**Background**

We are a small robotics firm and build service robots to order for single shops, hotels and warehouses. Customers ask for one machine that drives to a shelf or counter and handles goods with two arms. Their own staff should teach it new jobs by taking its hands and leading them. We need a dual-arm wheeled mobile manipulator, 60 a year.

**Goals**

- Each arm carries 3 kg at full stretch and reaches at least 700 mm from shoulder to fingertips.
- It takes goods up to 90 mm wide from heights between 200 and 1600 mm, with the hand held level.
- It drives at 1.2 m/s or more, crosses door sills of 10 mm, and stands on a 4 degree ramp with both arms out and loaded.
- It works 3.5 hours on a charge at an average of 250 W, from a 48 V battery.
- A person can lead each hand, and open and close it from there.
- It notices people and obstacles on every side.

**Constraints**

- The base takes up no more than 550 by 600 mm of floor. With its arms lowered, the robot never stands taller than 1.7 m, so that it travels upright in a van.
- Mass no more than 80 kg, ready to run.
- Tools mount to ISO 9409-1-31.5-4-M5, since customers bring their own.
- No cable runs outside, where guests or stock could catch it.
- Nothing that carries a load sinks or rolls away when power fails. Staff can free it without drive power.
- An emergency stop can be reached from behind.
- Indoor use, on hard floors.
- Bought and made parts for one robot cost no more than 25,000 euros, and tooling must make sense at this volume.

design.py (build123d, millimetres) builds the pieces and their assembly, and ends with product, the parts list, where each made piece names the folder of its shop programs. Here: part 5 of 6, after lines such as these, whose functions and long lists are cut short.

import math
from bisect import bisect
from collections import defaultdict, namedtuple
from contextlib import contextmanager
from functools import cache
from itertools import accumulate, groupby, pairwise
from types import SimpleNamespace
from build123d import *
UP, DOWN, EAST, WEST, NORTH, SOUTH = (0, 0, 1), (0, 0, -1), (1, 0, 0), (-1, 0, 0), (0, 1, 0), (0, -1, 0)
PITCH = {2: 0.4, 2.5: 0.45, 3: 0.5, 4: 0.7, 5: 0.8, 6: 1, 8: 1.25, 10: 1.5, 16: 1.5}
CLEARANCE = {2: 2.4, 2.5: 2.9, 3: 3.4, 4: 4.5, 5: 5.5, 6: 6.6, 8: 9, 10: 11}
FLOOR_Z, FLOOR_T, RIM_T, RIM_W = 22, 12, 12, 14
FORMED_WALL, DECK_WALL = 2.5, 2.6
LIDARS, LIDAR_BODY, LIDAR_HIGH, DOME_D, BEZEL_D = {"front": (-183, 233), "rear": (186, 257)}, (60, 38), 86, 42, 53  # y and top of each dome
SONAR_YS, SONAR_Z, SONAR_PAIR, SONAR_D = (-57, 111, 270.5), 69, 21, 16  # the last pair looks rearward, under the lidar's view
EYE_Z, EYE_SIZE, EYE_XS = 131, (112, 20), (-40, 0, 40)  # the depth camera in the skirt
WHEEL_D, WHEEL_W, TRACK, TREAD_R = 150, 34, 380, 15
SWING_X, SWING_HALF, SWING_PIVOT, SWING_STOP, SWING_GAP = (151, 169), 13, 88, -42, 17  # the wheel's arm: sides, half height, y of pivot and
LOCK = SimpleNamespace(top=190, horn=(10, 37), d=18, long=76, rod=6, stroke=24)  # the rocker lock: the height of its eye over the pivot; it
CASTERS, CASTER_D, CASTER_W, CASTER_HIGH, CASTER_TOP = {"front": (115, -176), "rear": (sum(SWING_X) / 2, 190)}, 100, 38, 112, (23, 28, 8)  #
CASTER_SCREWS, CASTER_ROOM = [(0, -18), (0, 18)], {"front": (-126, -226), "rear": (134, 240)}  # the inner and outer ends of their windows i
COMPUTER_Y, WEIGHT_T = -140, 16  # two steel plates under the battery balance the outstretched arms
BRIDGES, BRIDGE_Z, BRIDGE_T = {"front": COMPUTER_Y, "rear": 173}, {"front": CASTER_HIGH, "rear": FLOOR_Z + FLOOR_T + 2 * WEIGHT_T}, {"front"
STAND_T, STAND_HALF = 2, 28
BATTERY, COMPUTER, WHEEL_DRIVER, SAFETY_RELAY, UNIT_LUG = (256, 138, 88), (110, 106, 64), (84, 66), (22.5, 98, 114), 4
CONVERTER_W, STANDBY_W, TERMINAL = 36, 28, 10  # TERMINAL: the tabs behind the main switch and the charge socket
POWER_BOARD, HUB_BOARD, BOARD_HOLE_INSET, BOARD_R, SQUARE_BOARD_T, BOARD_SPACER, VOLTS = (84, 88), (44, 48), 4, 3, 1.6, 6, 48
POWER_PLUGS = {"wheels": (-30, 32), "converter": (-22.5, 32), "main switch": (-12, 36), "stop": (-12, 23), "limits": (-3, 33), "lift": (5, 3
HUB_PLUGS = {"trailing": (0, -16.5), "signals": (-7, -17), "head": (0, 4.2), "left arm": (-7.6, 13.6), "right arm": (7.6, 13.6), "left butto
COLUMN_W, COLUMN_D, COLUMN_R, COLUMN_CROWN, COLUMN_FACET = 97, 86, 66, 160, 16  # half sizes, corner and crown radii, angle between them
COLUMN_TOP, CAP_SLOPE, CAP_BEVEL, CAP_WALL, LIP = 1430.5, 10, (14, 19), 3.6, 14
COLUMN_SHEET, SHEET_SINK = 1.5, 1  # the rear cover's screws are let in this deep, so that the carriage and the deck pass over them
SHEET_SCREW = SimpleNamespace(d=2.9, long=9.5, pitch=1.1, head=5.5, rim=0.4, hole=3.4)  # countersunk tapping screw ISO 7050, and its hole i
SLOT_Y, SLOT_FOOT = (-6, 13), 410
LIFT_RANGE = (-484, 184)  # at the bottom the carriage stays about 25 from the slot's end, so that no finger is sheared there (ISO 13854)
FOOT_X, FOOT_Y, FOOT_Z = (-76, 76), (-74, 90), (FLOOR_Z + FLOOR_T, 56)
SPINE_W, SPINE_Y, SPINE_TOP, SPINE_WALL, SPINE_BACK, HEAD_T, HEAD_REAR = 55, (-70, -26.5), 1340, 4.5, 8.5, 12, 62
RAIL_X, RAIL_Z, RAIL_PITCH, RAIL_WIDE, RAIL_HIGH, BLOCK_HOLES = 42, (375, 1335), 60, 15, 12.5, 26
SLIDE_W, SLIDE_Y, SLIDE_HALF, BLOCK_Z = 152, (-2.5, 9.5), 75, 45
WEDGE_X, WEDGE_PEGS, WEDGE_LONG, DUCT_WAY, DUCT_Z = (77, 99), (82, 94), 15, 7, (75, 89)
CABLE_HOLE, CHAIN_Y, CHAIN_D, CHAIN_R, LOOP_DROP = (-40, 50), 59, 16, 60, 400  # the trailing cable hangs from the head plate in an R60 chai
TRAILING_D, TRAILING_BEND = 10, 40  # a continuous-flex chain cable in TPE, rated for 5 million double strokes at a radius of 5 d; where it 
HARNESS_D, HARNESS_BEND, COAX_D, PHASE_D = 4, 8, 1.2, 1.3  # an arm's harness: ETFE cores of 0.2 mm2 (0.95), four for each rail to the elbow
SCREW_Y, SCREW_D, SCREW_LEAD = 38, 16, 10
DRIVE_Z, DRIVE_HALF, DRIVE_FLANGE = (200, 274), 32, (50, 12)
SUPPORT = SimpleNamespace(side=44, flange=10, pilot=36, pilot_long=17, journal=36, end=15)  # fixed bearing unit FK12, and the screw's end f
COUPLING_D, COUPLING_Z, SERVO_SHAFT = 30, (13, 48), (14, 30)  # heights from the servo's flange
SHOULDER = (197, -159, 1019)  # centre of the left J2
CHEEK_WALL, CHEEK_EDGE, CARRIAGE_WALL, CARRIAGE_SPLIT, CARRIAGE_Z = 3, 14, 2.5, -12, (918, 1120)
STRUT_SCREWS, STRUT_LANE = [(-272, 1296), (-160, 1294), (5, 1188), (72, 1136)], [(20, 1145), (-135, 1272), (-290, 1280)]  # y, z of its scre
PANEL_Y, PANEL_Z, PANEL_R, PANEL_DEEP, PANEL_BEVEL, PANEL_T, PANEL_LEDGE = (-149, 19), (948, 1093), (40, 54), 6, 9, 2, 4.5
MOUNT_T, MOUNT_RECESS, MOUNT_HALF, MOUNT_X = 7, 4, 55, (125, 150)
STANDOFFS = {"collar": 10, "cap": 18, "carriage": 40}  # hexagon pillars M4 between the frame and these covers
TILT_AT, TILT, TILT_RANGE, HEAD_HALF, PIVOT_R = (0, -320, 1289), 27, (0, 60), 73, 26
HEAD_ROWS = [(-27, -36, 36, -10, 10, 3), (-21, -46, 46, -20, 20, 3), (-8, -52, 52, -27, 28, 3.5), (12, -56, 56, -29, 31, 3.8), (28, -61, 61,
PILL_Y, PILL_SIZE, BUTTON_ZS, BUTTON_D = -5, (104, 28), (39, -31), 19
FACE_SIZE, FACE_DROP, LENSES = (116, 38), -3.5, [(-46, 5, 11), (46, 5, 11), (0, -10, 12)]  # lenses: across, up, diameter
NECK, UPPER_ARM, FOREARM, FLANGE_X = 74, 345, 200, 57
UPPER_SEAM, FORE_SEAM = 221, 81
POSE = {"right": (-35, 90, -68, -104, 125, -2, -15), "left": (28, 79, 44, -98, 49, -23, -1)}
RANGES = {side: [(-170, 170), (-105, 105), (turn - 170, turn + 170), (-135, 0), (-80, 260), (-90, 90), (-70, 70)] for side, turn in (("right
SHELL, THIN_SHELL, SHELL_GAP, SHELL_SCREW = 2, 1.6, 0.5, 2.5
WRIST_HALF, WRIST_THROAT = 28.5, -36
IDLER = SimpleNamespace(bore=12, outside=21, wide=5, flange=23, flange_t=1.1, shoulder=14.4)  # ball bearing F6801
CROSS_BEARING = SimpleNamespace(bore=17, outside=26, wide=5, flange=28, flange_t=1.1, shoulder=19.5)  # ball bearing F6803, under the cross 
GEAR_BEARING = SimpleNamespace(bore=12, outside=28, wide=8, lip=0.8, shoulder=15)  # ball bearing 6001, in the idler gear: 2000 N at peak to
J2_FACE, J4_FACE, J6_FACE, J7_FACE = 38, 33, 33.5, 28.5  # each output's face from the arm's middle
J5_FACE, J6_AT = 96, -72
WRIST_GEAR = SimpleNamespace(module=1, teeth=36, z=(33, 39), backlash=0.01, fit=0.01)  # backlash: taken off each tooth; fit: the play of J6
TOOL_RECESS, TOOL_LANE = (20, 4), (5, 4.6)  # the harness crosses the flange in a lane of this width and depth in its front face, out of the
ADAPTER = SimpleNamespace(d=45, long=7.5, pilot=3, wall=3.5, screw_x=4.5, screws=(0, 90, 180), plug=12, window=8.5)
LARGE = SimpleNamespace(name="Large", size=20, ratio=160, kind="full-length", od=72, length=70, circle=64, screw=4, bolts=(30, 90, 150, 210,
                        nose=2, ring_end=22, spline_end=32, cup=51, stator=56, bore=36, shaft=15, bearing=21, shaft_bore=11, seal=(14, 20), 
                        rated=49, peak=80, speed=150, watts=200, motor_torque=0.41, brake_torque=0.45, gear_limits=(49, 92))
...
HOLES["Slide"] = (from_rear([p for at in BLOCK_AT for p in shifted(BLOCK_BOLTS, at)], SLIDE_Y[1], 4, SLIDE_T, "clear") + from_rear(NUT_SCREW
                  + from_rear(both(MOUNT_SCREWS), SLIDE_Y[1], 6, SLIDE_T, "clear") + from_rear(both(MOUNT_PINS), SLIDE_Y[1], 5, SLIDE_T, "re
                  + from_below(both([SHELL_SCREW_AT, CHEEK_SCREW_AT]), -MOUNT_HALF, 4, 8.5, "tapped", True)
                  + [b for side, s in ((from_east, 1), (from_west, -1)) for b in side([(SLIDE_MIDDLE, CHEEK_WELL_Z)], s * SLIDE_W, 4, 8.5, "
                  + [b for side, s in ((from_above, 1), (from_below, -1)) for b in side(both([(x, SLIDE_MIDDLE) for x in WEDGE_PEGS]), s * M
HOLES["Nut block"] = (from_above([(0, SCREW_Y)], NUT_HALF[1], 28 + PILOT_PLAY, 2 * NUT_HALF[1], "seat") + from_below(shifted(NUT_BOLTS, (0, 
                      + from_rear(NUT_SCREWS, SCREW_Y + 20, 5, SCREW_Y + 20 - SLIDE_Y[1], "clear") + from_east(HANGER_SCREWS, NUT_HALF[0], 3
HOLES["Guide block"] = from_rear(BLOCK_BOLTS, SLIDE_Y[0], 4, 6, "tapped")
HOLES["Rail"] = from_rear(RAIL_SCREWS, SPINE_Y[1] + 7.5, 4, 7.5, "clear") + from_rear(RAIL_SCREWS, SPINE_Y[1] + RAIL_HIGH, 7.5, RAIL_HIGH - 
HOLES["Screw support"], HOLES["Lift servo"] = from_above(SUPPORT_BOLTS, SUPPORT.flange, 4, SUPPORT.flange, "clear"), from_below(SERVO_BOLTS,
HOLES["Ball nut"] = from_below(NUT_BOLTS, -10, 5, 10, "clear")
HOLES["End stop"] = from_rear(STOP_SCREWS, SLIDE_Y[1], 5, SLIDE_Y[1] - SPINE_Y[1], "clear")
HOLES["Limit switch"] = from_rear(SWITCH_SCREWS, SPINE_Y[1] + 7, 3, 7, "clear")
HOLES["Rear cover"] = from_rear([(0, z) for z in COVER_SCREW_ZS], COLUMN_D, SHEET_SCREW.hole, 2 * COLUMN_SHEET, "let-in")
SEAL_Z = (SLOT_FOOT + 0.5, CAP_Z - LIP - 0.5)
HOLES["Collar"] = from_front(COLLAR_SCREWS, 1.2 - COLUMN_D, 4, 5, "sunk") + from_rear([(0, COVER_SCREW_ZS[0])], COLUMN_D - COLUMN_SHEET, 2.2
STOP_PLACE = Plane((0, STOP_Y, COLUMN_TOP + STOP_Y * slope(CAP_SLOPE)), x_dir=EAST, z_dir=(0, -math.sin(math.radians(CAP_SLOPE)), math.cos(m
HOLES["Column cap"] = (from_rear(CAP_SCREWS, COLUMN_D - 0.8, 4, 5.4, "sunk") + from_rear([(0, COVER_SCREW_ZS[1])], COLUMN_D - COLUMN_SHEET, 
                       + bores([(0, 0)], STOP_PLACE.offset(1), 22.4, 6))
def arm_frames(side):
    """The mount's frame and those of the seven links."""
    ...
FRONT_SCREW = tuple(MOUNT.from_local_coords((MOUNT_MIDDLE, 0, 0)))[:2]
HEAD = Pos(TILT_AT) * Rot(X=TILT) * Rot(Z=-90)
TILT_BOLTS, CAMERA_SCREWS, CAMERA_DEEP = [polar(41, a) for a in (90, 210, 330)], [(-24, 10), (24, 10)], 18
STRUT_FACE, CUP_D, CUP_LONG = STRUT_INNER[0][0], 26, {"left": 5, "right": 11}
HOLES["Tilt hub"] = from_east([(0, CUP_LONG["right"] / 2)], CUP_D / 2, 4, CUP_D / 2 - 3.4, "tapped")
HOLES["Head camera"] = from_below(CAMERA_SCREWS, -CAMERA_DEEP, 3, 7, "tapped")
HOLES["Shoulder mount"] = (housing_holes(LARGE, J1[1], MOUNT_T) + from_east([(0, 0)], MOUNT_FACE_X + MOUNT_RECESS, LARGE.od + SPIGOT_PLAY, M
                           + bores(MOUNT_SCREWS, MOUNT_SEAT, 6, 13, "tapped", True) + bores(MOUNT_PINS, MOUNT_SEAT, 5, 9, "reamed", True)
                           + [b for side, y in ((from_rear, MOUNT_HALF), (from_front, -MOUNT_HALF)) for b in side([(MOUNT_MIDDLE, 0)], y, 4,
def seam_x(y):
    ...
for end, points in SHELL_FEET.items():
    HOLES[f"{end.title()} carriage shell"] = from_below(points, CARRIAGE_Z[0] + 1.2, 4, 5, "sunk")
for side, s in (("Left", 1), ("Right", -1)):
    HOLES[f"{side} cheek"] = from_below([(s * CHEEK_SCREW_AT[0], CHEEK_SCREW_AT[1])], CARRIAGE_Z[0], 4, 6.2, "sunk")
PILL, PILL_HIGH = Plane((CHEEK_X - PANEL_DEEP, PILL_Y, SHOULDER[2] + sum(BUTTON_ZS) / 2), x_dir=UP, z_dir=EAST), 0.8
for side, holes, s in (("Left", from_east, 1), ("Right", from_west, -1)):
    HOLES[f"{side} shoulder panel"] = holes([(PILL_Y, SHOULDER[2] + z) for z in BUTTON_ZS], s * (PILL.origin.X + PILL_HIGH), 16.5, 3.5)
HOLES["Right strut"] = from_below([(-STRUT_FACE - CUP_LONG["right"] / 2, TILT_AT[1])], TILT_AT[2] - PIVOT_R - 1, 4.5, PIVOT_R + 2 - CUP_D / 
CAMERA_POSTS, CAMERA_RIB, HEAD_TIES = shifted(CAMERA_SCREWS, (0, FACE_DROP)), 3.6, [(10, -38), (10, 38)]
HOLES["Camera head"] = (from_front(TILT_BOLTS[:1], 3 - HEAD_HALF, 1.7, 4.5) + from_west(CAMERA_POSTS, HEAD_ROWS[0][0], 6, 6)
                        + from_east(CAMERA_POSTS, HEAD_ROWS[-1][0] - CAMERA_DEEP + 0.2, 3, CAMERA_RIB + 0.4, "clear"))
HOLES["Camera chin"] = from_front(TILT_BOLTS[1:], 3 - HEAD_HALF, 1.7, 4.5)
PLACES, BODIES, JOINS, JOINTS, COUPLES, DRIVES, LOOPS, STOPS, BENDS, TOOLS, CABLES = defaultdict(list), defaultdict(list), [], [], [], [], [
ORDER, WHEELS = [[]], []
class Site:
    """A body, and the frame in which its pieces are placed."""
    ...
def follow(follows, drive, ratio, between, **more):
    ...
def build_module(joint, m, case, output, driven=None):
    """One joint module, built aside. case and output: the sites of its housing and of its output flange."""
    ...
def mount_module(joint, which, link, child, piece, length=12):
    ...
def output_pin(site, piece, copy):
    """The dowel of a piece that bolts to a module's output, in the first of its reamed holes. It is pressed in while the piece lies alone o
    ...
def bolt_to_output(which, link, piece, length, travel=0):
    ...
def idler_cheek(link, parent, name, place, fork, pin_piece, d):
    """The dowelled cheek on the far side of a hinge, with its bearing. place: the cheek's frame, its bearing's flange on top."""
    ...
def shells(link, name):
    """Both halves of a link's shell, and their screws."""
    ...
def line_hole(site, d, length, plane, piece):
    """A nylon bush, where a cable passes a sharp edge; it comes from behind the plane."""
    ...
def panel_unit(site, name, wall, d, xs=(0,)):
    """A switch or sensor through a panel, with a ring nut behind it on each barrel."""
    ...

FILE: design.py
def build_gripper(side, hand):
    arm = lambda part, s=0: f"{side} {part}{' a' if s > 0 else ' b' if s else ''}"
    base = hand.put("Gripper base")
    hand.put("Tool plug", WEST, 20, glue=base)
    line_hole(hand, 6, 3.5, Plane((*MOTOR_LEAD, PALM_Z[0])), base)
    hand.put("Floor bush", UP, 15, Pos(*PINION_AT), press=base)
    motor, pinion = hand.at(Pos(*PINION_AT, PALM_Z[0])), hand.at(Pos(*PINION_AT, PALM_Z[0]), arm("pinion"))
    toward = math.degrees(math.atan2(PINION_AT[1] - CRANK_AT[1], PINION_AT[0] - CRANK_AT[0]))
    turn = Rot(Z=toward + 180 + (180 + (toward - OPEN - GEAR_TURN) * GRIP_TEETH) / PINION_TEETH)
    drive = [motor.place("Gripper motor"), pinion.place("Gripper motor shaft", turn)]
    motor.step(drive, DOWN, 30)
    hand.screws("Sunk", 2, 8, of_kind("Gripper base", "sunk", 2))
    with hand.aside(arm("handle"), DOWN, 95):
        for s, name in ((1, "Handle"), (-1, "Handle lid")):
            with hand.aside(arm("handle half", s), (0, s, 0), 25):
                half = hand.put(name)
                hand.put("Insert M3x6", UP, 15, [Pos(x, y, PALM_Z[0]) for x, y in HANDLE_SCREWS + HEEL_SCREWS if s * y > 0], press=half)
                if s > 0:
                    hand.put("Gripper driver", SOUTH, 20, glue=half)
                    hand.at(TRIGGER).put("Trigger", UP, 20, glue=half)
        hand.screws("Tapping", 2.9, 6.5, from_front(LID_SCREWS, -SHELL, 3, 0), travel=25)
    hand.screws("Sunk", 3, 8, from_above(HANDLE_SCREWS, PALM_FLOOR, 3, 0))
    hand.screws("Sunk", 3, 12, from_above(HEEL_SCREWS, NECK_TOP, 3, 0))
    hand.pins(PIN, 24, of_kind("Gripper base", "reamed", PIN), 20.5, base)
    small = pinion.put("Pinion", UP, 20, turn * Pos(Z=3.7), glue=drive[1])
    gears, bushes = {}, [Pos(x, 0, -LINK_HALF[1]) for x in (0, FINGER_LINK)]
    for s in (1, -1):
        swing = Rot(Z=s * OPEN)
        crank = hand.at(Pos(CRANK_AT[0], s * CRANK_AT[1], FINGER_Z) * swing, arm("crank", s))
        link = hand.at(Pos(LINK_AT[0], s * LINK_AT[1], FINGER_Z) * swing, arm("link", s))
        finger = link.at(Pos(X=FINGER_LINK) * Rot(Z=-s * OPEN) * Rot(X=90 - 90 * s), arm("finger", s))
        with crank.aside(arm("crank", s), UP, 30):
            bar = crank.put("Crank")
            crank.put("Link bush", UP, 15, bushes, press=bar)
            gears[s] = crank.put("Finger gear", DOWN, 15, Pos(Z=GEAR_Z - FINGER_Z) * Rot(Z=GEAR_TURN))
            for p in GEAR_PINS:
                pin = crank.put("Dowel 2x12", UP, 20, Pos(*p, GEAR_Z - FINGER_Z + 0.5), press=bar)
                JOINS.append([pin, gears[s], "glue"])
        with link.aside(arm("link", s), UP, 30):
            link.put("Link bush", UP, 15, bushes, press=link.put("Finger link"))
        with finger.aside(arm("finger", s), EAST, 30):
            tip = finger.put("Finger")
            finger.put("Finger pad", SOUTH, 10, Plane.XZ.offset(LINK_AT[1] - PAD_T), glue=tip)
        finger.pins(PIN, 16, of_kind("Finger", "reamed"), -0.5, tip)
        axis = (0, 0, s)
        hand.hinge(arm("grip") if s > 0 else arm("crank", s), crank.body, axis, (CRANK_AT[0], s * CRANK_AT[1], FINGER_Z), **({"range": [-OPEN, 0]} if s > 0 else {}))
        crank.hinge(arm("finger", s), finger.body, axis, (FINGER_LINK, 0, 0))
        hand.hinge(arm("link", s), link.body, axis, (LINK_AT[0], s * LINK_AT[1], FINGER_Z))
        LOOPS.append({"between": [finger.body, link.body], "at": finger.point(), "axis": hand.way(UP)})
    with hand.aside(arm("camera post"), UP, 30):
        housing = hand.put("Gripper housing")
        line_hole(hand, 8, 5, Plane((PALM_X[0] - 2, MOTOR_LEAD[1], -8), z_dir=EAST), housing)
        hand.put("Roof bush", DOWN, 25, Pos(*PINION_AT), press=housing)
        line_hole(hand, 8, 5, Plane((*CAMERA_LEAD, PALM_ROOF)), housing)
        with hand.aside(arm("post"), UP, 20):
            post = hand.put("Camera post")
            hand.put("Insert M3x6", DOWN, 15, [Pos(*p, PALM_Z[1]) * Rot(X=180) for p in POST_SCREWS], press=post)
            hand.at(WRIST_EYE).put("Wrist camera", UP, 30, glue=post)
            hand.put("Camera post front", EAST, 20)
            hand.screws("Tapping", 2.9, 6.5, from_west([(y, z) for z, y in POST_TIES], POST_SPLIT.origin.X - SHELL, 3, 0), travel=25)
        hand.screws("Sunk", 3, 10, of_kind("Gripper housing", "sunk"))
    hand.screws("Sunk", 4, 10, of_kind("Gripper base", "sunk", 4), travel=150)
    hand.put("Lead cover", UP, 20, glue=housing)  # on transfer tape, so that it can be prised off
    motor.hinge(arm("pinion"), pinion.body)
    follow(arm("crank", -1), arm("grip"), 1, [gears[-1], gears[1]])
    follow(arm("pinion"), arm("grip"), -GRIP_TEETH / PINION_TEETH, [small, gears[1]])
    DRIVES.append({"joint": arm("grip"), "by": drive, "rated": 5, "peak": 7.5, "speed": 60, "brake": True})
    TOOLS.append({"on": base, "at": hand.point((LINK_AT[0] + FINGER_LINK + 20, 0, FINGER_Z)), "payload_kg": 3})


LINK_NAMES = ["shoulder", "upper arm", "elbow", "forearm", "wrist", "cross", "hand"]
JOINT_AXES = [EAST, UP, EAST, UP, EAST, UP, NORTH]


def arm_links(side):
    return [Site(body, frame) for body, frame in zip(["carriage"] + [f"{side} {name}" for name in LINK_NAMES], arm_frames(side))]


def build_arm(side):
    links, q, joint = arm_links(side), POSE[side], lambda k: f"{side} J{k}"
    _, shoulder, upper, elbow, fore, wrist, cross, hand = links
    # As in any cross wrist, J6 and J7 share the corners of their ranges. The controller allows J7 its 70 degrees each way up to 15 of J6, then 60 at 23, 40 at 45, 30 at 60 and 15 at 90
    for k, (axis, (low, high)) in enumerate(zip(JOINT_AXES, RANGES[side])):
        Site(links[k].body, links[k + 1].frame).hinge(joint(k + 1), links[k + 1].body, axis, range=[low - q[k], high - q[k]])

    with shoulder.aside(f"{side} shoulder bracket", EAST, 30):
        bracket = shoulder.put("Shoulder bracket")
        output_pin(shoulder, "Shoulder bracket", bracket)
        shoulder.put("Shoulder hub", WEST, 70, glue=bracket)
        line_hole(shoulder, 20, 9, Plane.YZ.offset(-NECK - RECESS), bracket)
    bolt_to_output(J1, shoulder, "Shoulder bracket", 14, 130)
    mount_module(joint(2), J2, shoulder, upper, "Shoulder bracket")
    shoulder.put("Shoulder shell", EAST, 60, snap=bracket)
    with upper.aside(f"{side} shoulder fork", UP, 90):
        fork = upper.put("Shoulder fork")
        output_pin(upper, "Shoulder fork", fork)
        line_hole(upper, 8, 14, Plane((FORK_LEAD, 0, CHEEKS["Shoulder"]), z_dir=DOWN), fork)
    bolt_to_output(J2, upper, "Shoulder fork", 12)
    idler_cheek(upper, shoulder, "Shoulder", Pos(Z=-FAR_CHEEKS["Shoulder"] - CHEEK_T), fork, bracket, 4)
    with upper.aside(f"{side} spar", EAST, 30):
        upper.put("Spar")
        mount_module(joint(3), J3, upper, elbow, "Spar")
    upper.screws("Sunk", 3, 8, [b for b in of_kind("Spar", "sunk") if abs(b.along[0]) < 0.1])
    shells(upper, "Upper arm")

    with elbow.aside(f"{side} elbow bracket", EAST, 30):
        bracket = elbow.put("Elbow bracket")
        output_pin(elbow, "Elbow bracket", bracket)
        line_hole(elbow, 16, 6, Plane.YZ.offset(UPPER_SEAM - UPPER_ARM - RECESS), bracket)
    bolt_to_output(J3, elbow, "Elbow bracket", 10)
    mount_module(joint(4), J4, elbow, fore, "Elbow bracket")
    shells(elbow, "Elbow")
    with fore.aside(f"{side} elbow fork", UP, 90):
        fork = fore.put("Elbow fork")
        output_pin(fore, "Elbow fork", fork)
        mount_module(joint(5), J5, fore, wrist, "Elbow fork")
    bolt_to_output(J4, fore, "Elbow fork", 10)
    idler_cheek(fore, elbow, "Elbow", Pos(Z=-CHEEKS["Elbow"] - CHEEK_T), fork, bracket, 3)
    shells(fore, "Forearm")

    with wrist.aside(f"{side} wrist fork", EAST, 30):
        fork = wrist.put("Wrist fork")
        output_pin(wrist, "Wrist fork", fork)
    bolt_to_output(J5, wrist, "Wrist fork", 10)
    drive, idler = wrist.at(Pos(X=J6_AT) * Rot(Z=q[5]) * Pos(X=-J6_AT), f"{side} drive gear"), wrist.at(Pos(X=J6_AT / 2) * Rot(Z=180 / WRIST_GEAR.teeth - q[5]), f"{side} idler gear")
    build_module(joint(6), SMALL, wrist.at(J6[1]), drive.at(J6[2]), drive.body)
    lower, _ = wrist.at(Pos(Z=IDLER.flange_t - WRIST_HALF) * Rot(X=180)).bearing("Idler bearing", cross.body, DOWN, 20, housing=fork)
    with cross.aside(f"{side} cross", UP, 90):
        cup = cross.put("Wrist cross", press=lower)
        line_hole(cross, 8, 5, Plane.XY.offset(-WRIST_HALF - 3.9), cup)
        mount_module(joint(7), J7, cross, hand, "Wrist cross")
    top = wrist.at(Pos(Z=WRIST_HALF))
    with top.aside(f"{side} wrist cheek", UP, 30):
        cheek = top.put("Wrist cheek")
        top.at(Pos(Z=-CROSS_BEARING.flange_t)).bearing("Cross bearing", cross.body, DOWN, 15, cup, cheek)
    top.pins(3, 10, of_kind("Wrist cheek", "reamed"), 0, cheek)
    top.screws("Sunk", 3, 10, of_kind("Wrist cheek", "sunk"))
    wrist.screws("Cap", 3, 12, of_kind("Wrist fork", "plain", CLEARANCE[3]))  # J6 is screwed down where the cheek's ring has set it
    z = Pos(Z=WRIST_GEAR.z[0])
    with drive.aside(drive.body, UP, 20):
        gears = [drive.put("Drive gear", at=Pos(X=J6_AT) * z)]
        output_pin(drive.at(Pos(X=J6_AT) * z), "Drive gear", gears[0])
    drive.at(Pos(X=J6_AT) * z).screws("Sunk", 3, 12, of_kind("Drive gear", "sunk"))
    with idler.aside(idler.body, UP, 20):
        gears.append(idler.put("Idler gear", at=z))
        idler.at(z * Pos(Z=GEAR_BEARING.lip)).bearing("Gear bearing", wrist.body, UP, 15, cheek, gears[1])
    cross.pins(3, 10, of_kind("Wrist cross", "reamed"), 5, cup)
    gears.append(cross.put("Cross gear", UP, 20, z))
    cross.at(z).screws("Sunk", 3, 12, of_kind("Cross gear", "sunk"))
    wrist.hinge(idler.body, idler.body, UP, (J6_AT / 2, 0, 0))
    wrist.hinge(drive.body, drive.body, UP, (J6_AT, 0, 0))
    follow(idler.body, joint(6), -1, [gears[1], gears[2]])
    follow(drive.body, idler.body, -1, [gears[0], gears[1]])

    with hand.aside(f"{side} tool fork", NORTH, 80):
        tool = hand.put("Tool fork")
        output_pin(hand, "Tool fork", tool)
    bolt_to_output(J7, hand, "Tool fork", 10)
    idler_cheek(hand, cross, "Tool", Plane((0, -CHEEKS["Tool"] - PLATE, 0), x_dir=EAST, z_dir=NORTH), tool, cup, 3)
    for s, cheek in ((1, tool), (-1, f"Tool idler cheek-{len(PLACES['Tool idler cheek'])}")):
        hand.put("Wrist cap", (0, s, 0), 20, Plane((0, 0, 0), x_dir=EAST, z_dir=(0, s, 0)), glue=cheek)  # on transfer tape, so that it can be prised off
    shells(wrist, "Wrist")
    with hand.aside(f"{side} tool adapter", EAST, 20):
        adapter = hand.put("Tool adapter")
        hand.put("Tool socket", WEST, 20, glue=adapter)
        hand.pins(5, 16, of_kind("Tool adapter", "reamed", 5), ADAPTER.wall, adapter)
    hand.screws("Sunk", 5, 16, of_kind("Tool adapter", "sunk"))
    with hand.aside(f"{side} gripper", EAST, 20):
        build_gripper(side, hand)
    hand.screws("Sunk", 3, 12, of_kind("Gripper base", "sunk", 3)[-len(ADAPTER.screws):])


def fit_caster(site, name):
    """site: on the floor under the axle, and on the body that carries it."""
    wheel = site.at(Pos(Z=CASTER_D / 2) * Rot(Y=90), f"{name} wheel")
    parts = [site.place("Caster fork"), wheel.place("Caster wheel")]
    site.step(parts, DOWN, 20)
    Site(site.body, wheel.frame).hinge(wheel.body, wheel.body)
    WHEELS.append([wheel.body, parts[1]])


def fit_lock(arm, side):
    """Pinned to the arm's horn; its other eye is screwed to the post later."""
    place = arm.at(Plane((SWING_PIVOT, LOCK.top - AXLE_Z, ARM_T / 2), x_dir=LOCK_LINE, z_dir=UP))
    cylinder, plunger = place.at(Location(), f"{side} rocker lock"), place.at(Location(), f"{side} lock rod")
    place.step([cylinder.place("Rocker lock"), plunger.place("Rocker lock rod")], EAST, 30)
    Site("base", place.frame).hinge(cylinder.body, cylinder.body)
    JOINTS.append({"name": plunger.body, "type": "slide", "on": cylinder.body, "moves": plunger.body, "at": place.point((2 - LOCK.long, 0, 0)), "axis": place.way(WEST), "range": [-LOCK.stroke / 2, LOCK.stroke / 2]})
    LOOPS.append({"between": [plunger.body, arm.body], "at": place.point((-LOCK_LINE.length, 0, 0)), "axis": EAST})

def fit_lidar(base, end):
    stand, piece = base.at(stand_place(end)), f"{end.title()} lidar stand"
    with stand.aside(f"{end} lidar", UP, 140):
        stand.put(piece)
        lidar = base.at(stand_place(end)).at(Pos(stand_place(end).to_local_coords(Vector(0, LIDARS[end][0], lidar_foot(end)))))
        lidar.step([lidar.place("Lidar"), lidar.place("Lidar dome", Pos(Z=LIDAR_HIGH - DOME_D / 2))], UP, 20)
        lidar.screws("Button", 3, 6, HOLES["Lidar"], STAND_T)
    stand.screws("Button", 4, 8, of_kind(piece, "plain", CLEARANCE[4]))


def build_chassis(base):
    floor = base.put("Floor plate")
    base.put("Bumper", DOWN, 30, glue=floor)
    under = lambda length, points: base.screws("Sunk", 6, length, from_below(points, FLOOR_Z, 0, 0))  # flush, so that nothing catches on a sill
    for s, side in ((1, "left"), (-1, "right")):
        arm = base.at(Plane((s * ARM_X - 9, 0, AXLE_Z), x_dir=NORTH, z_dir=EAST), f"{side} wheel arm")
        axle = arm.at(Pos(Z=9 + 9 * s) * Rot(X=90 - 90 * s))
        base.put("Pivot post", at=Pos(s * sum(POST_X) / 2, SWING_PIVOT, FLOOR_TOP))
        under(25, [(s * x, y) for x, y in POST_SCREWS_XY])
        with base.aside(arm.body, UP, 200):
            swing = arm.put("Wheel arm")
            arm.put("Pivot bush", UP, 25, Pos(X=SWING_PIVOT), press=swing)
            fit_lock(arm, side)
            arm.pins(6, ARM_T, of_kind("Wheel arm", "reamed", 6), 0, swing)
            hub = [axle.place("Hub motor stator"), axle.at(Location(), f"{side} wheel").place("Hub motor wheel")]
            axle.step(hub, UP, 20)
            axle.screws("Cap", 5, 25, from_below(WHEEL_BOLTS, -ARM_T, 5, 0))
            fit_caster(base.at(Pos(s * ARM_X, CASTERS["rear"][1]), arm.body), f"rear {side} caster")
            arm.screws("Cap", 6, 25, of_kind("Wheel arm", "plain", CLEARANCE[6]))
        base.put("Pivot screw", (s, 0, 0), 45, [Plane((s * (SWING_X[1] + 0.2), SWING_PIVOT, z), z_dir=(s, 0, 0)) for z in (AXLE_Z, LOCK.top)])
        post = base.put("Rocker stop", SOUTH, 40, Pos(s * ARM_X, SWING_STOP, FLOOR_TOP))
        under(20, [(s * ARM_X, SWING_STOP)])
        travel = math.degrees(math.atan((SWING_GAP - 0.1) / (SWING_PIVOT - SWING_STOP + 7.5)))
        base.hinge(arm.body, arm.body, WEST, (s * ARM_X, SWING_PIVOT, AXLE_Z), range=[-travel, travel], holds_by="load")  # the floor sets it: the wheel rises over a sill and drops into a dip
        STOPS.extend({"joint": arm.body, "at": at, "between": [swing, post]} for at in (-travel, travel))
        Site(arm.body).hinge(f"{side} wheel", f"{side} wheel", EAST, (s * TRACK / 2, 0, AXLE_Z))
        DRIVES.append({"joint": f"{side} wheel", "by": hub, "rated": 6, "peak": 18, "speed": 1150, "brake": True})
        WHEELS.append([f"{side} wheel", hub[1]])
    for name, at in (("Converter", CONVERTER_AT), ("Standby supply", STANDBY_AT)):
        base.put(name, at=Pos(*at, FLOOR_TOP))
        base.screws("Cap", 4, 10, from_above(shifted(CONVERTER_HOLES, at), FLOOR_TOP + 3, 4, 0))
    for name, at in (("Safety relay", RELAY_AT), ("Computer", (0, COMPUTER_Y))):
        base.put(name, at=Pos(*at, FLOOR_TOP))
        base.at(Pos(*at, FLOOR_TOP)).screws("Cap", 4, 10, HOLES[name])
    for k in range(2):
        base.put("Counterweight", at=Pos(0, BRIDGES["rear"], FLOOR_TOP + k * WEIGHT_T))
    base.put("Rear bridge", at=Pos(0, BRIDGES["rear"], BRIDGE_Z["rear"]))
    under(55, BRIDGE_SCREWS["rear"])
    bridge, sunk = base.at(Pos(0, BRIDGES["front"], BRIDGE_Z["front"])), of_kind("Front bridge", "sunk")
    with base.aside("front bridge", UP, 130):
        bridge.put("Front bridge")
        for s, side in ((1, "left"), (-1, "right")):
            fit_caster(base.at(Pos(s * CASTERS["front"][0], CASTERS["front"][1])), f"front {side} caster")
        bridge.screws("Sunk", 6, 18, sunk[:2 * len(CASTER_SCREWS)])
        base.put("Bridge spacer", DOWN, 20, [Pos(*p, FLOOR_TOP) for p in BRIDGE_SCREWS["front"]])
        bridge.screws("Sunk", 6, 25, sunk[2 * len(CASTER_SCREWS):])
        top = bridge.at(Pos(Z=BRIDGE_T["front"]))
        top.put("Wheel driver", at=Pos(*DRIVER_AT))
        top.screws("Cap", 3, 10, from_above(shifted(board_holes(WHEEL_DRIVER), DRIVER_AT), 3, 3, 0))
        fit_board(top.at(Pos(*POWER_AT)), "Power board", POWER_BOARD)
    under(25, BRIDGE_SCREWS["front"])
    fit_lidar(base, "front")
    return floor


def fit_board(site, name, size):
    site.put("Board spacer", UP, 20, [Pos(*p) for p in board_holes(size)])
    site.put(name, UP, 20, Pos(Z=BOARD_SPACER))
    site.screws("Cap", 3, 12, from_above(board_holes(size), BOARD_SPACER + SQUARE_BOARD_T, 3, 0))


def build_column(base, floor):
    screw_site, carriage = base.at(Pos(Y=SCREW_Y), "lift screw"), base.at(Pos(Z=SHOULDER[2]), "carriage")
    servo = base.at(Pos(0, SCREW_Y, DRIVE_Z[0]))
    base.pins(6, 20, of_kind("Floor plate", "reamed", 6), 12, floor)
    base.pins(5, 16, of_kind("Floor plate", "reamed", 5), 7, floor)
    with base.aside("column", UP, 200):
        spine = base.put("Spine")
        base.put("Column foot", DOWN, 30)
        base.screws("Cap", 8, 30, from_below(PORTS, FOOT_Z[0] + 9, 8, 0))
        for s in (1, -1):
            rail = base.at(Pos(X=s * RAIL_X))
            rail.put("Rail", NORTH, 30)
            rail.screws("Cap", 4, 16, of_kind("Rail", "plain", CLEARANCE[4]))
        carriage.put("Guide block", UP, 420, [Pos(x, 0, z) for x, z in BLOCK_AT if z < 0])
        carriage.put("Guide block", UP, 340, [Pos(x, 0, z) for x, z in BLOCK_AT if z > 0])
        stops = base.put("End stop", NORTH, 20, [Pos(Z=z) for z in STOP_ZS])
        base.put("Limit switch", NORTH, 20, [Pos(Z=z) for z in SWITCH_ZS])
        for stop, switch in zip(STOP_ZS, SWITCH_ZS):
            base.at(Pos(Z=stop)).screws("Cap", 5, 45, HOLES["End stop"])
            base.at(Pos(Z=switch)).screws("Cap", 3, 12, HOLES["Limit switch"])
        base.pins(6, 20, of_kind("Spine", "reamed"), 12, spine)
        with base.aside("lift drive", NORTH, 45):
            base.put("Drive housing")
            support, rotor = base.at(Pos(0, SCREW_Y, DRIVE_TOP)), servo.at(Location(), "lift screw")
            base.step([support.place("Screw support"), support.at(Location(), "lift screw").place("Screw support sleeve")], UP, 35)
            support.screws("Cap", 4, 16, HOLES["Screw support"])
            nut = carriage.at(Pos(0, SCREW_Y, -NUT_HALF[1]))
            spindle = [screw_site.place("Ball screw"), nut.place("Ball nut")]
            base.step(spindle, UP, 60)
            rotor.put("Lift coupling", DOWN, 55)
            motor = [servo.place("Lift servo"), rotor.place("Lift servo shaft")]
            base.step(motor, DOWN, 40)
            servo.screws("Cap", 5, 16, HOLES["Lift servo"])
            for hole, d in zip(HOLES["Lift coupling"], (SERVO_SHAFT[0], 10)):
                rotor.screws("Set", 4, 8, [hole], d / 2 - 1 + 8 - COUPLING_D / 2, 40)
            carriage.put("Nut block", UP, 380)
            nut.screws("Cap", 5, 20, HOLES["Ball nut"])
        base.screws("Cap", 6, 20, of_kind("Drive housing", "plain"))
        base.put("Head plate", UP, 30)
        base.screws("Cap", 8, 30, of_kind("Head plate", "plain", CLEARANCE[8]))
        base.at(Pos(0, SCREW_Y, HEAD_TOP - 8)).bearing("Head bearing", "lift screw", UP, 20, spindle[0])
        base.put("Cable gland", DOWN, 15, Pos(*CABLE_HOLE, SPINE_TOP) * Rot(X=180))
    base.screws("Cap", 8, 30, of_kind("Column foot", "plain", CLEARANCE[8])[:len(FOOT_SCREWS)], travel=SPINE_TOP)
    JOINTS.append({"name": "lift", "type": "slide", "on": "base", "moves": "carriage", "at": [RAIL_X, SPINE_Y[1] + 8, SHOULDER[2]], "axis": UP, "range": LIFT_RANGE})
    base.hinge("lift screw", "lift screw", UP, (0, SCREW_Y, DRIVE_TOP))
    follow("lift screw", "lift", -360 / SCREW_LEAD, spindle, unit=True)
    STOPS.extend({"joint": "lift", "at": at, "between": ["Slide-1", stop]} for at, stop in zip(LIFT_RANGE, stops))
    DRIVES.append({"joint": "lift", "by": motor, "rated": 700, "peak": 2000, "speed": 150, "brake": True})

def build_covers(base):
    base.standoffs("collar", from_front(COLLAR_SCREWS, SPINE_Y[0], 4, 0))
    base.put("Collar", UP, 1200)
    base.screws("Sunk", 4, 10, of_kind("Collar", "sunk"))
    with base.aside("skirt", UP, 1400):
        skirt = base.put("Skirt")
        for s in (1, -1):
            for y in LUG_YS:
                base.at(lug_place(y, s)).put("Skirt lug", NORTH, 30, glue=skirt)
            for y, proud, bulge in zip(SONAR_YS, (0, 0, 0.2), (0.35, 0.35, 0.9)):
                panel_unit(base.at(skirt_wall(y, SONAR_Z, s).offset(proud)), "Sonar", FORMED_WALL + bulge, SONAR_D, SONAR_XS)
        panel_unit(base.at(EYE), "Base camera", FORMED_WALL + 0.25, 16, EYE_XS[::2])
        for name, (s, *_) in REAR_FITTINGS.items():
            panel_unit(base.at(fitting_place(s)), name, FORMED_WALL + 1, FITTING_D)
    base.screws("Tapping", 4.2, 22, from_below(LUG_SCREWS, FLOOR_Z, 4, 0))
    tray = base.at(Pos(0, BRIDGES["rear"], BRIDGE_TOP["rear"]))  # with the cover up, eight screws come out from above, and the rear lidar and the battery lift straight out
    tray.put("Battery", UP, 140)
    tray.screws("Cap", 4, 10, HOLES["Battery"])
    fit_lidar(base, "rear")
    with base.aside("base cover", UP, 1400):  # to reach battery, computer and fuses, two screws come out at the rear and it slides up the column
        cover = base.put("Base cover")
        deck = base.put("Deck", DOWN, 170, glue=cover)
        for end, (x, y) in PILLARS.items():
            base.put(f"{end.title()} pillar", DOWN, 30, [Pos(s * x, y, FLOOR_TOP) for s in (1, -1)], glue=deck)
        for side in ("Left", "Right"):
            base.put(f"{side} cover pillar", DOWN, 30, glue=cover)
    base.screws("Cap", 4, 20, from_rear(COVER_SCREWS, BRIDGES["rear"] + TRAY_REAR + COVER_PILLAR[1], 4, 0), travel=45)
    base.put("Lidar bezel", at=Pos(0, LIDARS["rear"][0], LIDARS["rear"][1] - DOME_D / 2), glue="Lidar-2")

    carriage = base.at(Pos(Z=SHOULDER[2]), "carriage")
    slide = carriage.put("Slide", EAST, 260)
    carriage.screws("Cap", 4, 16, of_kind("Slide", "plain", CLEARANCE[4]))
    carriage.screws("Cap", 5, 60, of_kind("Nut block", "plain"))
    on_edge = lambda way: [Plane((s * sum(WEDGE_X) / 2, SLIDE_MIDDLE, way * MOUNT_HALF), x_dir=EAST, z_dir=(0, 0, way)) for s in (1, -1)]
    wedges = zip(carriage.put("Cable duct", UP, 15, on_edge(1), glue=slide), carriage.put("Slot plough", DOWN, 15, on_edge(-1), glue=slide))
    parting = {s: [slide, *pair] for s, pair in zip((1, -1), wedges)}
    fit_board(carriage.at(HUB), "Hub board", HUB_BOARD)
    carriage.put("Cable hanger", NORTH, 40)
    carriage.screws("Cap", 3, 10, from_east(HANGER_SCREWS, NUT_HALF[0] + 4, 3, 0))
    base.put("Chain anchor", WEST, 40)
    base.screws("Cap", 3, 10, from_west(ANCHOR_SCREWS, -SPINE_W - 4, 3, 0))
    base.standoffs("cap", from_rear(CAP_SCREWS, HEAD_REAR, 4, 0))
    with base.aside("column cap", UP, 90):
        base.put("Column cap")
        panel_unit(base.at(STOP_PLACE), "Stop button", CAP_WALL * math.cos(math.radians(CAP_SLOPE)), 22)
    base.screws("Sunk", 4, 10, of_kind("Column cap", "sunk"))
    for end, way, y in (("Front", -1, SLOT_Y[0]), ("Rear", 1, SLOT_Y[1] + 0.2)):
        with base.aside(f"{end.lower()} cover", (0, way, 0), 130):
            sheet = base.put(f"{end} cover")
            for s in (1, -1):
                seal = base.put("Slot seal", (0, -way, 0), 20, Plane((s * COLUMN_W, y, SEAL_Z[s * way < 0]), x_dir=(s, 0, 0), z_dir=(0, 0, s * way)), glue=sheet)
                BENDS.extend([seal, copy] for copy in parting[s])
            for z in COVER_LUG_ZS * (way < 0):
                lug = base.put("Cover lug", NORTH, 20, Pos(Z=z), glue=sheet)
                base.put("Insert M4x8", NORTH, 15, Plane((COVER_LUG_X, SPINE_Y[0], z), z_dir=NORTH), press=lug)
        if way < 0:
            base.screws("Cap", 4, 50, of_kind("Spine", "plain"))
    base.fasten("Sheet screw", HOLES["Rear cover"], SHEET_SCREW.long + 3)
    return slide


@contextmanager
def cheek_with_strut(carriage, side):
    """The cheek is closed by its strut's inner half aside, and comes on from the side; its panel then hides the screw."""
    s, name = 1 if side == "left" else -1, side.title()
    outer, inner = (from_east, from_west)[::s]
    with carriage.aside(f"{side} cheek", (s, 0, 0), 120):
        cheek, strut = carriage.put(f"{name} cheek"), carriage.put(f"{name} strut", (-s, 0, 0), 30)
        carriage.screws("Tapping", 2.9, 9.5, [b for y, z in STRUT_SCREWS for b in inner([(y, z)], s * (seam_x(y) - CARRIAGE_WALL), 3, 0)], travel=20)
        yield strut
    carriage.screws("Cap", 4, 10, outer([(SLIDE_MIDDLE, SHOULDER[2] + CHEEK_WELL_Z)], s * (SLIDE_W + 3), 4, 0), travel=45)
    carriage.screws("Sunk", 4, 12, HOLES[f"{name} cheek"])
    with carriage.aside(f"{side} panel", (s, -1, 0), 60):
        carriage.put(f"{name} shoulder panel", glue=cheek)  # on transfer tape, so that it can be prised off
        for z in BUTTON_ZS:
            panel_unit(carriage.at(Plane((s * (PILL.origin.X + PILL_HIGH), PILL_Y, SHOULDER[2] + z), z_dir=(s, 0, 0))), "Panel button", PANEL_T + PILL_HIGH + 0.02, 16)


def build_carriage(slide):
    carriage, middle = Site("carriage"), Site("carriage", Pos(Z=SHOULDER[2]))
    middle.fasten("Dowel 5x16", of_kind("Slide", "reamed"), 25, -SLIDE_T - 8, press=slide)
    for side in POSE:
        mount, shoulder = arm_links(side)[:2]
        turned_over = mount.at(Rot(X=180 * (side == "right")))
        with carriage.aside(f"{side} mount", SOUTH, 60):
            turned_over.put("Shoulder mount")
            mount_module(f"{side} J1", J1, mount, shoulder, "Shoulder mount", 14)
    middle.screws("Cap", 6, 20, of_kind("Slide", "plain", CLEARANCE[6]))
    carriage.standoffs("carriage", from_below(both([FRONT_SCREW, SHELL_SCREW_AT, CHEEK_SCREW_AT]), SHOULDER[2] - MOUNT_HALF, 4, 0))
    for name, way in (("Front carriage shell", SOUTH), ("Rear carriage shell", NORTH)):
        carriage.put(name, way, 180)
        carriage.screws("Sunk", 4, 10, HOLES[name])
    head, hub = Site("camera head", HEAD), carriage.at(Plane((-STRUT_FACE, *TILT_AT[1:]), x_dir=DOWN, z_dir=WEST))
    with cheek_with_strut(carriage, "right") as strut:
        hub.put("Tilt hub", DOWN, 20, glue=strut)
    with carriage.aside("head", EAST, 30):
        shell = head.put("Camera head")
        pivot = head.put("Head pivot", NORTH, 15, Plane((0, HEAD_HALF - 0.6, 0), x_dir=EAST, z_dir=NORTH), glue=shell)
        line_hole(head, 8, 12, Plane((0, HEAD_HALF + 5.5, 0), z_dir=SOUTH), pivot)
        head.put("Camera chin", DOWN, 30)
        head.screws("Tapping", 2.9, 6.5, from_below(HEAD_TIES, -SHELL, 3, 0), travel=40)
        flange = Plane((0, 3 - HEAD_HALF, 0), x_dir=EAST, z_dir=SOUTH)
        tilt = [head.place("Tilt motor", flange), carriage.place("Tilt motor shaft", Plane((3 - HEAD_HALF, *TILT_AT[1:]), x_dir=DOWN, z_dir=WEST))]
        head.step(tilt, SOUTH, 40)
        head.screws("Tapping", 2.2, 6.5, from_front(TILT_BOLTS, 2 - HEAD_HALF, 2, 0))
        front = head.at(Plane((HEAD_ROWS[-1][0], 0, FACE_DROP), x_dir=NORTH, z_dir=EAST))
        with front.aside("camera face", UP, 40):
            front.put("Head camera", DOWN, 20, glue=front.put("Camera face"))
        front.screws("Cap", 3, 10, HOLES["Head camera"], CAMERA_RIB, 60)
    hub.screws("Set", 4, 8, HOLES["Tilt hub"], -2, 30)
    with cheek_with_strut(carriage, "left") as strut:
        cup = carriage.at(Plane((STRUT_FACE, *TILT_AT[1:]), z_dir=EAST))
        with cup.aside("head bearing", DOWN, 15):
            cup.at(Pos(Z=-IDLER.flange_t)).bearing("Idler bearing", head.body, DOWN, 15, pivot, cup.put("Bearing cup", glue=strut))
    carriage.hinge("camera tilt", head.body, EAST, TILT_AT, range=[t - TILT for t in TILT_RANGE])
    DRIVES.append({"joint": "camera tilt", "by": tilt, "rated": 1, "peak": 2, "speed": 60, "brake": False})


def copies(name, shape):
    return [place * shape for place in PLACES[name]]


# ======== Cables

def cable(d, *runs, bend=0):
    """runs: a site and the corners that lie on it. Each corner becomes a bend of that radius, or of three diameters, where its legs are long enough. A fourth number is a corner's own radius."""
    spots = [(site.body, Vector(site.point(p[:3]))) for site, *points in runs for p in points]
    radii = [sum(p[3:]) for _, *points in runs for p in points]
    legs = [b - a for (_, a), (_, b) in zip(spots, spots[1:])]
    through = [(*spots[0], legs[0])]
    room = [leg.length * (0.9 if k in (0, len(legs) - 1) else 0.49) for k, leg in enumerate(legs)]
    for (body, p), own, before, after, *most in zip(spots[1:], radii[1:], legs, legs[1:], room, room[1:]):
        turn = slope(before.get_angle(after) / 2)
        reach = own * turn or min(max((bend or 3 * d) * turn, 1), *most)
        through += [(body, p - before.normalized() * reach, before), (body, p + after.normalized() * reach, after)]
    through.append((*spots[-1], legs[-1]))
    rows = [[body, [round(v, 2) for v in p], [round(v, 3) for v in way.normalized()]] for body, p, way in through]
    CABLES.append({"d": d, "finish": "black rubber", "through": [row for row, _ in groupby(rows)]})


def on_board(m, x, y=0, over=1.8):
    """A place just above a module's driver board, where the harness's cores lie flat."""
    return x, y, split_z(m) + BOARD_Z + BOARD_T + over


def into(which, link):
    """Through a module's notch to the plug of its driver board."""
    m, place, _ = which
    return link.at(place), on_board(m, m.od / 2 - 1.5), on_board(m, *DRIVER_BOARDS[m.board].inlet)


def wire_module(m, case):
    """The stator's three leads, through their channel to the board's pads, and the brake's pair."""
    z, pads, way = split_z(m), DRIVER_BOARDS[m.board].d - 4, Vector(polar(2, LEAD_ANGLE))
    for k, angle in enumerate(PHASE_ANGLES.values()):
        at = lambda r, height: tuple(way * r + way.cross(Vector(DOWN)) * (k - 1) * (PHASE_D + 0.05) + Vector(0, 0, z + height))
        over = BOARD_Z + BOARD_T + 2
        cable(PHASE_D, (case, at(m.stator / 2 - 2, -3.2), at(m.stator / 2 + 1, -3.2), at(m.stator / 2 + 1, over), at(m.stator / 2 - 4, over), (*polar(pads, angle), z + over), (*polar(pads, angle), z + BOARD_Z + BOARD_T)))
    cable(PHASE_D, (case, *((*polar(pads - 2, LEAD_ANGLE), z + height) for height in (BRAKE_Z[1], BOARD_Z))))


def out_of(which, link):
    """From a module's second plug, in one full bend over the guide's flare, to the far side of its cable tube. The cores are not tied between two boards, and twist one by one."""
    m, place, _ = which
    far = (HARNESS_D - m.tube_bore) / 2
    return link.at(place), on_board(m, 0, DRIVER_BOARDS[m.board].outlet[1], HARNESS_OVER), on_board(m, 0, far, HARNESS_OVER), (0, far, split_z(m) - 2)


def hub_plug(name, out, over):
    """Out of a socket of the hub board, and from there up or down to the given height."""
    x, y, z = HUB.from_local_coords((*HUB_PLUGS[name], BOARD_SPACER + SQUARE_BOARD_T))
    return (x, y, z), (x, y + out, z), (x, y + out, over)


def coax_joint():
    """Beside the hub board's main plug, the three cameras' coaxes are plugged to those of the trailing cable."""
    x, y, z = hub_plug("trailing", 0, 0)[0]
    return x, y + 14, z + 8


def wire_arm(side):
    """Power, CAN and the release line go from board to board. The wrist camera's coax lies in the same sleeve, and passes over each board uncut. All end at the tool socket."""
    mount, shoulder, upper, elbow, fore, wrist, cross, hand = arm_links(side)
    s, carriage, level_of = 1 if side == "left" else -1, Site("carriage", Pos(Z=SHOULDER[2])), lambda which: which[1].from_local_coords(on_board(which[0], 0)).Z
    lane, over, under, groove = SLIDE_Y[1] + 9.5, DUCT_Z[0] + 3, -WRIST_HALF - CHEEK_T - 2.5, 2.2 - SMALL.od / 2
    (socket, *rise), in_lane = hub_plug(f"{side} arm", 20, over), FLANGE_X - TOOL_LANE[1] / 2
    slack = (-34, 0, under), (-14, -15, under), (13, -13, under), (13, 9, under), (-4, 9, under), (0, 0, under)  # three quarters of a turn round J6, which winds and unwinds
    lengths = [
        [(carriage, *rise, *[(25, lane, over), (-60, lane, over)] * (s < 0), (60 * s, 3.5, over), (112 * s, 3.5, over), (116 * s, -50, over - 12)),
         (mount.at(J1[1]), (LARGE.od / 2 + 26, 0, LARGE.length - 8), (LARGE.od / 2 + 8, 0, LARGE.length - 6.4)), into(J1, mount)],
        [out_of(J1, mount), (shoulder, (-50, 0, 0), (-48, 0, level_of(J2) + 5)), into(J2, shoulder)],
        [out_of(J2, shoulder), (upper, (0, 0, J2_FACE + 3.5), (FORK_LEAD, 0, J2_FACE + 3.5), (FORK_LEAD, 0, 14), (SPAR_END - 15, 0, 14)), (upper.at(J3[1]), on_board(MEDIUM, 14))],
        [out_of(J3, upper), (elbow, (-75, 0, 0), (-44, 0, -12), (-38, 0, level_of(J4))), into(J4, elbow)],
        [out_of(J4, elbow), (fore, (0, 0, J4_FACE + 3), (J5_FACE - on_board(SMALL, 0)[2], 0, J4_FACE + 3)), into(J5, fore)],
        [out_of(J5, fore), (wrist, (J6_AT - SMALL.od / 2 - 1, 0, 0), (J6_AT - SMALL.od / 2 - 1, 0, level_of(J6))), (wrist.at(J6[1]), on_board(SMALL, 14))],
        [(wrist.at(J6[1]), on_board(SMALL, -8)), (wrist, (J6_AT + 8, 0, under), *slack), (cross, (0, 0, groove)), (cross.at(J7[1]), *(on_board(SMALL, x, 0, HARNESS_OVER) for x in (-groove, 13)))],
        [out_of(J7, cross), (hand, (0, J7_FACE + 2, 0), (in_lane, J7_FACE + 2, 0), (in_lane, ADAPTER.plug / 2, 0))]]
    into_palm = hand, (MOUNT_FACE, 0, 0), (MOUNT_FACE + 2, 0, 0), (PALM_X[0] - 4, MOTOR_LEAD[1], -8), (MOTOR_LEAD[0] + 1, MOTOR_LEAD[1], -8)
    driver = sum(GRIP_DRIVER[0]) / 2, 0, GRIP_DRIVER[2][1]
    to_driver = hand, (*MOTOR_LEAD, -13), (*MOTOR_LEAD, -24), (84, -4.5, -40), (81.5, -3, -55), (76, -3, -80), (driver[0], -3, driver[2])
    for k, runs in enumerate(lengths):
        cable(HARNESS_D, *[(carriage, socket)] * (k == 0), *runs, bend=HARNESS_BEND)
    cable(COAX_D, (carriage, coax_joint()), *(run for runs in lengths for run in runs), bend=HARNESS_BEND)
    cable(HARNESS_D, into_palm, to_driver, bend=HARNESS_BEND)
    cable(COAX_D, into_palm, (hand, (98, -7, -6), (116, 0, -9.5), (*CAMERA_LEAD, -9.5), (*CAMERA_LEAD, 12), (126, 0, 57), (131, 0, 60.8)), bend=HARNESS_BEND)
    cable(2, (hand, (GRIP_DRIVER[0][1], 2, -100), (PINION_AT[0] - GRIP_MOTOR.brake[0] / 2, PINION_Y, -100)))
    for z in (0, 2):  # the trigger's two leads
        cable(1.2, (hand, (GRIP_DRIVER[0][1], -5, -96 - z), (96 + z, -10.6, -94 - z / 2), (105 + z / 2, -7.5, -72 - z), (109.6 + z, -2, -62 - z / 3)))

def wire_body():
    base, carriage, head = Site("base"), Site("carriage", Pos(Z=SHOULDER[2])), Site("camera head", HEAD)
    gap = -79  # the lane between computer and column

    def plug(name, z, y=None):
        """Up from a socket of the power board, then rearward to y."""
        at = POWER_AT[0] + POWER_PLUGS[name][0], BRIDGES["front"] + POWER_PLUGS[name][1]
        return [(*at, BRIDGE_TOP["front"] + BOARD_SPACER + SQUARE_BOARD_T), (*at, z)] + [(at[0], y, z)] * (y is not None)

    def tabs(name):
        """Straight onto the tabs behind a fitting."""
        s, _, deep = REAR_FITTINGS[name]
        return base.at(fitting_place(s)), (0, 0, -deep - TERMINAL - 18), (0, 0, -deep - TERMINAL)

    side, lid, driver = COMPUTER[0] / 2, FLOOR_TOP + COMPUTER[2], BRIDGES["front"] + WHEEL_DRIVER[1] / 2
    front, terminals, supplies = BRIDGES["rear"] - BATTERY[1] / 2, FLOOR_TOP + 3 + SAFETY_RELAY[2], FLOOR_TOP + 30
    cable(8, (base, *plug("battery", 168), (150, -10, 168), (88, 66, 160), (88, front, 157)))
    cable(5, (base, (-BATTERY[0] / 2, 150, 152), (-147, 150, 152)), tabs("Charge socket"))
    cable(3, (base, *plug("main switch", 200), (112, -60, 200), (112, 40, 214), (136, 88, 214), (138, 150, 200)), tabs("Main switch"))
    cable(3, (base, *plug("standby", 150), (182, -84, 150), (144, -64, 130), (144, -26, 110), (132, -10, 90), (132, -10, supplies)))
    cable(4, (base, *plug("stop", 194), (RELAY_AT[0] + 6, -36, 194), (RELAY_AT[0] + 6, -36, terminals)))
    cable(4, (base, (RELAY_AT[0], -20, terminals), (RELAY_AT[0], -20, 185), (78, -24, 205), (78, -24, HEAD_TOP + 28)), (base.at(STOP_PLACE), (0, 0, -58), (0, 0, -34)))  # up the column to the stop button
    cable(6, (base, *plug("wheels", 148, gap), (-106, gap, 148), (-106, driver, 148)))
    cable(6, (base, (-116, driver, 134), (-116, gap, 134), (111, gap, 100), (111, 0, AXLE_Z)), (Site("left wheel arm"), (SWING_X[1], 0, AXLE_Z)))
    cable(6, (base, (-140, driver, 134), (-140, gap, 134), (-111, -56, 110), (-111, 0, AXLE_Z)), (Site("right wheel arm"), (-SWING_X[1], 0, AXLE_Z)))
    for s, wheel in ((1, "left"), (-1, "right")):  # the rocker locks' valves
        cable(3, (base, (-128 - 4 * (s < 0), driver, 142), *[(-128, gap + 5, 142), (106, gap + 5, 142), (112, -20, 142)] * (s > 0), *[(-132, gap, 142), (-112, -50, 142), (-112, -10, 150)] * (s < 0), (s * ARM_X, 20, 196)),
              (Site(f"{wheel} rocker lock"), (s * ARM_X, 50, 194)))
    cable(4, (base, *plug("converter", 156, gap), (-98, gap, 156), (-98, -14, 156), (-98, -14, supplies)))
    cable(4, (base, (-88, 20, supplies), (-88, 20, 84), (-80, -96, 74), (-side, -96, 74)))
    cable(3, (base, *plug("computer", 150), (side + 11, -124, 150), (side + 11, -124, 70), (side, -124, 70)))
    cable(4, (base, (4, -120, lid), (4, -120, 165), (4, LIDARS["front"][0] + LIDAR_BODY[0] / 2, 165)))
    cable(4, (base, (-side, -118, 70), (-side - 12, -118, 70), (-side - 12, -118, 186), (-112, -60, 186), (-112, 60, 186), (-60, 130, 186), (-60, LIDARS["rear"][0], 186), (-LIDAR_BODY[0] / 2, LIDARS["rear"][0], 186)))
    cable(3, (base, (4, EYE.origin.Y + EYE_DEEP, EYE_Z), (4, -184, EYE_Z), (4, -184, lid)))
    for s in (1, -1):
        edge = SONAR_PAIR / 2 + SONAR_D / 2
        cable(3, (base, (s * side, -92, 62), (s * 190, -92, 62), (s * 223, -92, SONAR_Z + 6), (s * 225, SONAR_YS[0] - edge, SONAR_Z)))
        cable(3, (base, (s * 226, SONAR_YS[0] + edge, SONAR_Z), (s * 226, SONAR_YS[1] - edge, SONAR_Z)))
        cable(3, (base, (s * 221, SONAR_YS[1] + SONAR_PAIR / 2, SONAR_Z + SONAR_D / 2), (s * 216, 150, 125), (s * 186, 222, 125), (s * 112, 259, 125)),
              (base.at(skirt_wall(SONAR_YS[2], SONAR_Z, s)), (-s * SONAR_PAIR / 2, SONAR_D / 2, -10)))
    cable(6, (base, *plug("lift", 164), (68, -68, 164), (68, SCREW_Y, 164), (30, SCREW_Y, 164)))
    face = SPINE_Y[1] + 2
    cable(3, (base, *plug("limits", 171), (80, gap, 171), (-66, gap, 171), (-66, -15, 171), (-60, -20, 290), (-21, face, 310), (-21, face, SWITCH_ZS[0] - 8), (-16, face, SWITCH_ZS[0] - 4)))
    cable(3, (base, (-16, face, SWITCH_ZS[0] + 4), (-21, face, SWITCH_ZS[0] + 8), (-21, face, SWITCH_ZS[1] - 8), (-16, face, SWITCH_ZS[1] - 4)))
    # The trailing cable holds 2 x 2.5 mm2, CAN, the standby line, two release lines and three coaxes, which leave it above the power board for the computer.
    (u, v, z), (socket, rise) = HANGER_EYE, plug("carriage", 182)
    loop = carriage, (ANCHOR_EYE[0], v, -LOOP_DROP, CHAIN_R), (u, v, -LOOP_DROP, CHAIN_R)
    trailing = [(base, (72, -38, rise[2]), (72, -38, HEAD_TOP + 42), (*CABLE_HOLE, HEAD_TOP + 42), (*CABLE_HOLE, SPINE_TOP - 36), (*ANCHOR_EYE[:2], ANCHOR_EYE[2] + 28)), loop, (carriage, (u, v, HUB_PLUGS["trailing"][1]))]
    cable(TRAILING_D, (base, socket, rise), *trailing, (carriage, hub_plug("trailing", 0, 0)[0]), bend=TRAILING_BEND)
    cable(3, (base, (44, -104, lid), (44, -104, 160), (120, -84, rise[2])), *trailing, (carriage, coax_joint()), bend=TRAILING_BEND)
    cable(CHAIN_D, (base, (*ANCHOR_EYE[:2], ANCHOR_EYE[2] + EYE_LONG)), loop, (carriage, (u, v, z + EYE_LONG)))  # the cable chain, whose links bend in one plane and stop at R60; drawn round
    lane, over = SLIDE_Y[1] + 9.5, DUCT_Z[0] + 7.5
    along_strut = [(seam_x(y) + 9, y, z) for y, z in STRUT_LANE]
    socket, *rise = hub_plug("head", 25, over)
    to_head = (carriage, *rise, (HUB_AT[0], 3.5, over), (116, 3.5, over), (145, 40, over + 10)), (Site("carriage"), *along_strut, (91, *TILT_AT[1:])), (head, (0, 40, 0))
    cable(4, (carriage, socket), *to_head, (head, (0, 27 - HEAD_HALF, 0)))  # 12 V and CAN to the tilt motor
    cable(COAX_D, (carriage, coax_joint()), *to_head, (head, (14, 16, FACE_DROP), (HEAD_ROWS[-1][0] - CAMERA_DEEP, 12, FACE_DROP)), bend=12)
    for s, side in zip((-1, 1), POSE):
        back = PILL.origin.X - 17.2
        cable(3, (carriage, *hub_plug(f"{side} buttons", 14, over + 4), *[(20, lane + 3, over + 4), (-66, lane + 3, over + 4)] * (s < 0), (66 * s, 3.5, over + 4), (130 * s, 3.5, over + 4),
                  (158 * s, PILL_Y, 62), (158 * s, PILL_Y, BUTTON_ZS[0] + 8), (back * s, PILL_Y, BUTTON_ZS[0] + 3)))
        cable(3, (carriage, (back * s, PILL_Y, BUTTON_ZS[0] - 3), (158 * s, PILL_Y - 3, BUTTON_ZS[0] - 8), (158 * s, PILL_Y - 3, BUTTON_ZS[1] + 8), (back * s, PILL_Y, BUTTON_ZS[1])))


def build_robot():
    base = Site("base")
    build_column(base, build_chassis(base))
    build_carriage(build_covers(base))
    wire_body()
    for side in POSE:
        build_arm(side)
        wire_arm(side)


# ======== The pieces: what each is made of, or sold as

WHITE, BLACK, CHARCOAL, ANODISED = "#d6d6da paint", "#1f1f22 paint", "#2b2b2f paint", "#1f1f22 anodised"
ALU, HARD_ALU, STEEL, ALLOY, ACETAL = "aluminium 6061-T6", "aluminium 7075-T6", "mild steel S235", "alloy steel 42CrMo4", "acetal (POM)"


def made(material, finish, *names, **more):
    return {name: {"folder": name.lower().replace(" ", "_"), "material": material, "finish": finish, **more} for name in names}


# The other threads of bought units, all along Z: male, diameter, pitch, from, to, and each one's x
THREADS = {"Ring nut M16": (False, 16, 1, 0, -3, [0]), "Ring nut M22": (False, 22, 1, 0, -3, [0]), "Sonar": (True, SONAR_D, 1, 0, -14, SONAR_XS), "Base camera": (True, 16, 1, 0, -EYE_DEEP, EYE_XS[::2]),
           "Panel button": (True, 16, 1, 0, -18, [0]), "Stop button": (True, 22, 1, 0, -34, [0]), "Charge socket": (True, 22, 1, 0, -20, [0]), "Main switch": (True, 22, 1, 0, -22, [0]),
           "Pivot screw": (True, 10, 1.5, -18.4, -34.4, [0]), "Screw support sleeve": (False, 12, 1, -SUPPORT.pilot_long - 8, -SUPPORT.pilot_long, [0]),
           "Ball screw": (True, 12, 1, SCREW_NECK, SCREW_NECK + 11, [0]), "Sheet screw": (True, SHEET_SCREW.d, -SHEET_SCREW.pitch, -COLUMN_SHEET, 0.5 - SHEET_SCREW.long, [0]),
           **{f"Standoff M4x{n}": (True, 4, PITCH[4], 0, -6, [0]) for n in STANDOFFS.values()}}

def threads(name):
    male, d, pitch, start, end, xs = THREADS.get(name, [()] * 6)
    return ([{"male": male, "d": d, "pitch": pitch, "from": (x, 0, start), "to": (x, 0, end)} for x in xs]
            + [{"male": False, "d": b.d, "pitch": PITCH[b.d], "from": b.at, "to": tuple(Vector(b.at) + Vector(b.along) * b.depth)} for b in HOLES.get(name, []) if b.kind == "tapped"])


def bought(unit, finish, material, grams):
    """One unit; grams gives each of its pieces with its mass."""
    return {name: {"bought": unit, "finish": finish, "material": material, "grams": g, **({"threads": threads(name)} if threads(name) else {})} for name, g in grams.items()}


def module_pieces(m, gear, motor, brake):
    """gear, motor, brake: catalogue masses."""
    n = m.name
    return {**made(HARD_ALU, "aluminium", f"{n} motor housing", f"{n} brake housing", f"{n} cable tube"), **made(ALLOY, "steel", f"{n} rotor shaft"), **made(ACETAL, "white plastic", f"{n} cable guide"),
            **bought(f"strain wave reducer size {m.size}, {m.ratio}:1, {m.kind} cup, {m.gear_limits[0]} Nm average and {m.gear_limits[1]} Nm peak, with sealed crossed-roller output bearing", "steel", "steel",
                     {f"{n} {part}": round(gear * share) for part, share in (("bearing ring", 0.38), ("circular spline", 0.25), ("output flange", 0.21), ("flexspline", 0.05), ("wave generator", 0.11))}),
            **bought(f"frameless motor {m.stator} mm, 48 V {m.watts} W, {m.motor_torque} Nm", "copper", "steel", {f"{n} stator": round(0.75 * motor), f"{n} rotor": round(0.25 * motor)}),
            **bought(f"spring-applied friction brake {DRIVER_BOARDS[m.board].d} x {BRAKE_Z[1] - BRAKE_Z[0]:g} mm, 48 V 3 W, {m.brake_torque} Nm, for emergency stops from 5000 rpm", "blackened steel", "steel", {f"{n} brake": round(0.9 * brake), f"{n} brake disc": round(0.1 * brake)}),
            **bought(f"ball bearing 670{(10, 12, 15).index(m.shaft)}-2RS C3, {m.shaft} x {m.bearing} x {BEARING_W}", "steel", "steel", {f"{n} rotor bearing inner ring": 1, f"{n} rotor bearing outer ring": 2}),
            **bought(f"radial shaft seal {m.seal[0]} x {m.seal[1]} x {SEAL_W}, NBR", "black rubber", "rubber NBR", {f"{n} shaft seal": 0.6}),
            **bought(f"reflective optical code wheel with index, track radius {DRIVER_BOARDS[m.board].track}, bore {m.shaft}", "steel", "stainless steel 304", {f"{n} motor encoder ring": 2}),
            **bought(f"two-pole NdFeB encoder ring {m.tube} x {DRIVER_BOARDS[m.board].magnet} x 1", "steel", "NdFeB", {f"{n} output encoder ring": 1.6}),
            **bought(f"wave spring washer for a {m.bearing} mm bearing", "steel", "spring steel", {f"{n} wave washer": 0.2}), f"{n} O ring": {"bought": f"ORING {spline_pilot(m)}x1"}}
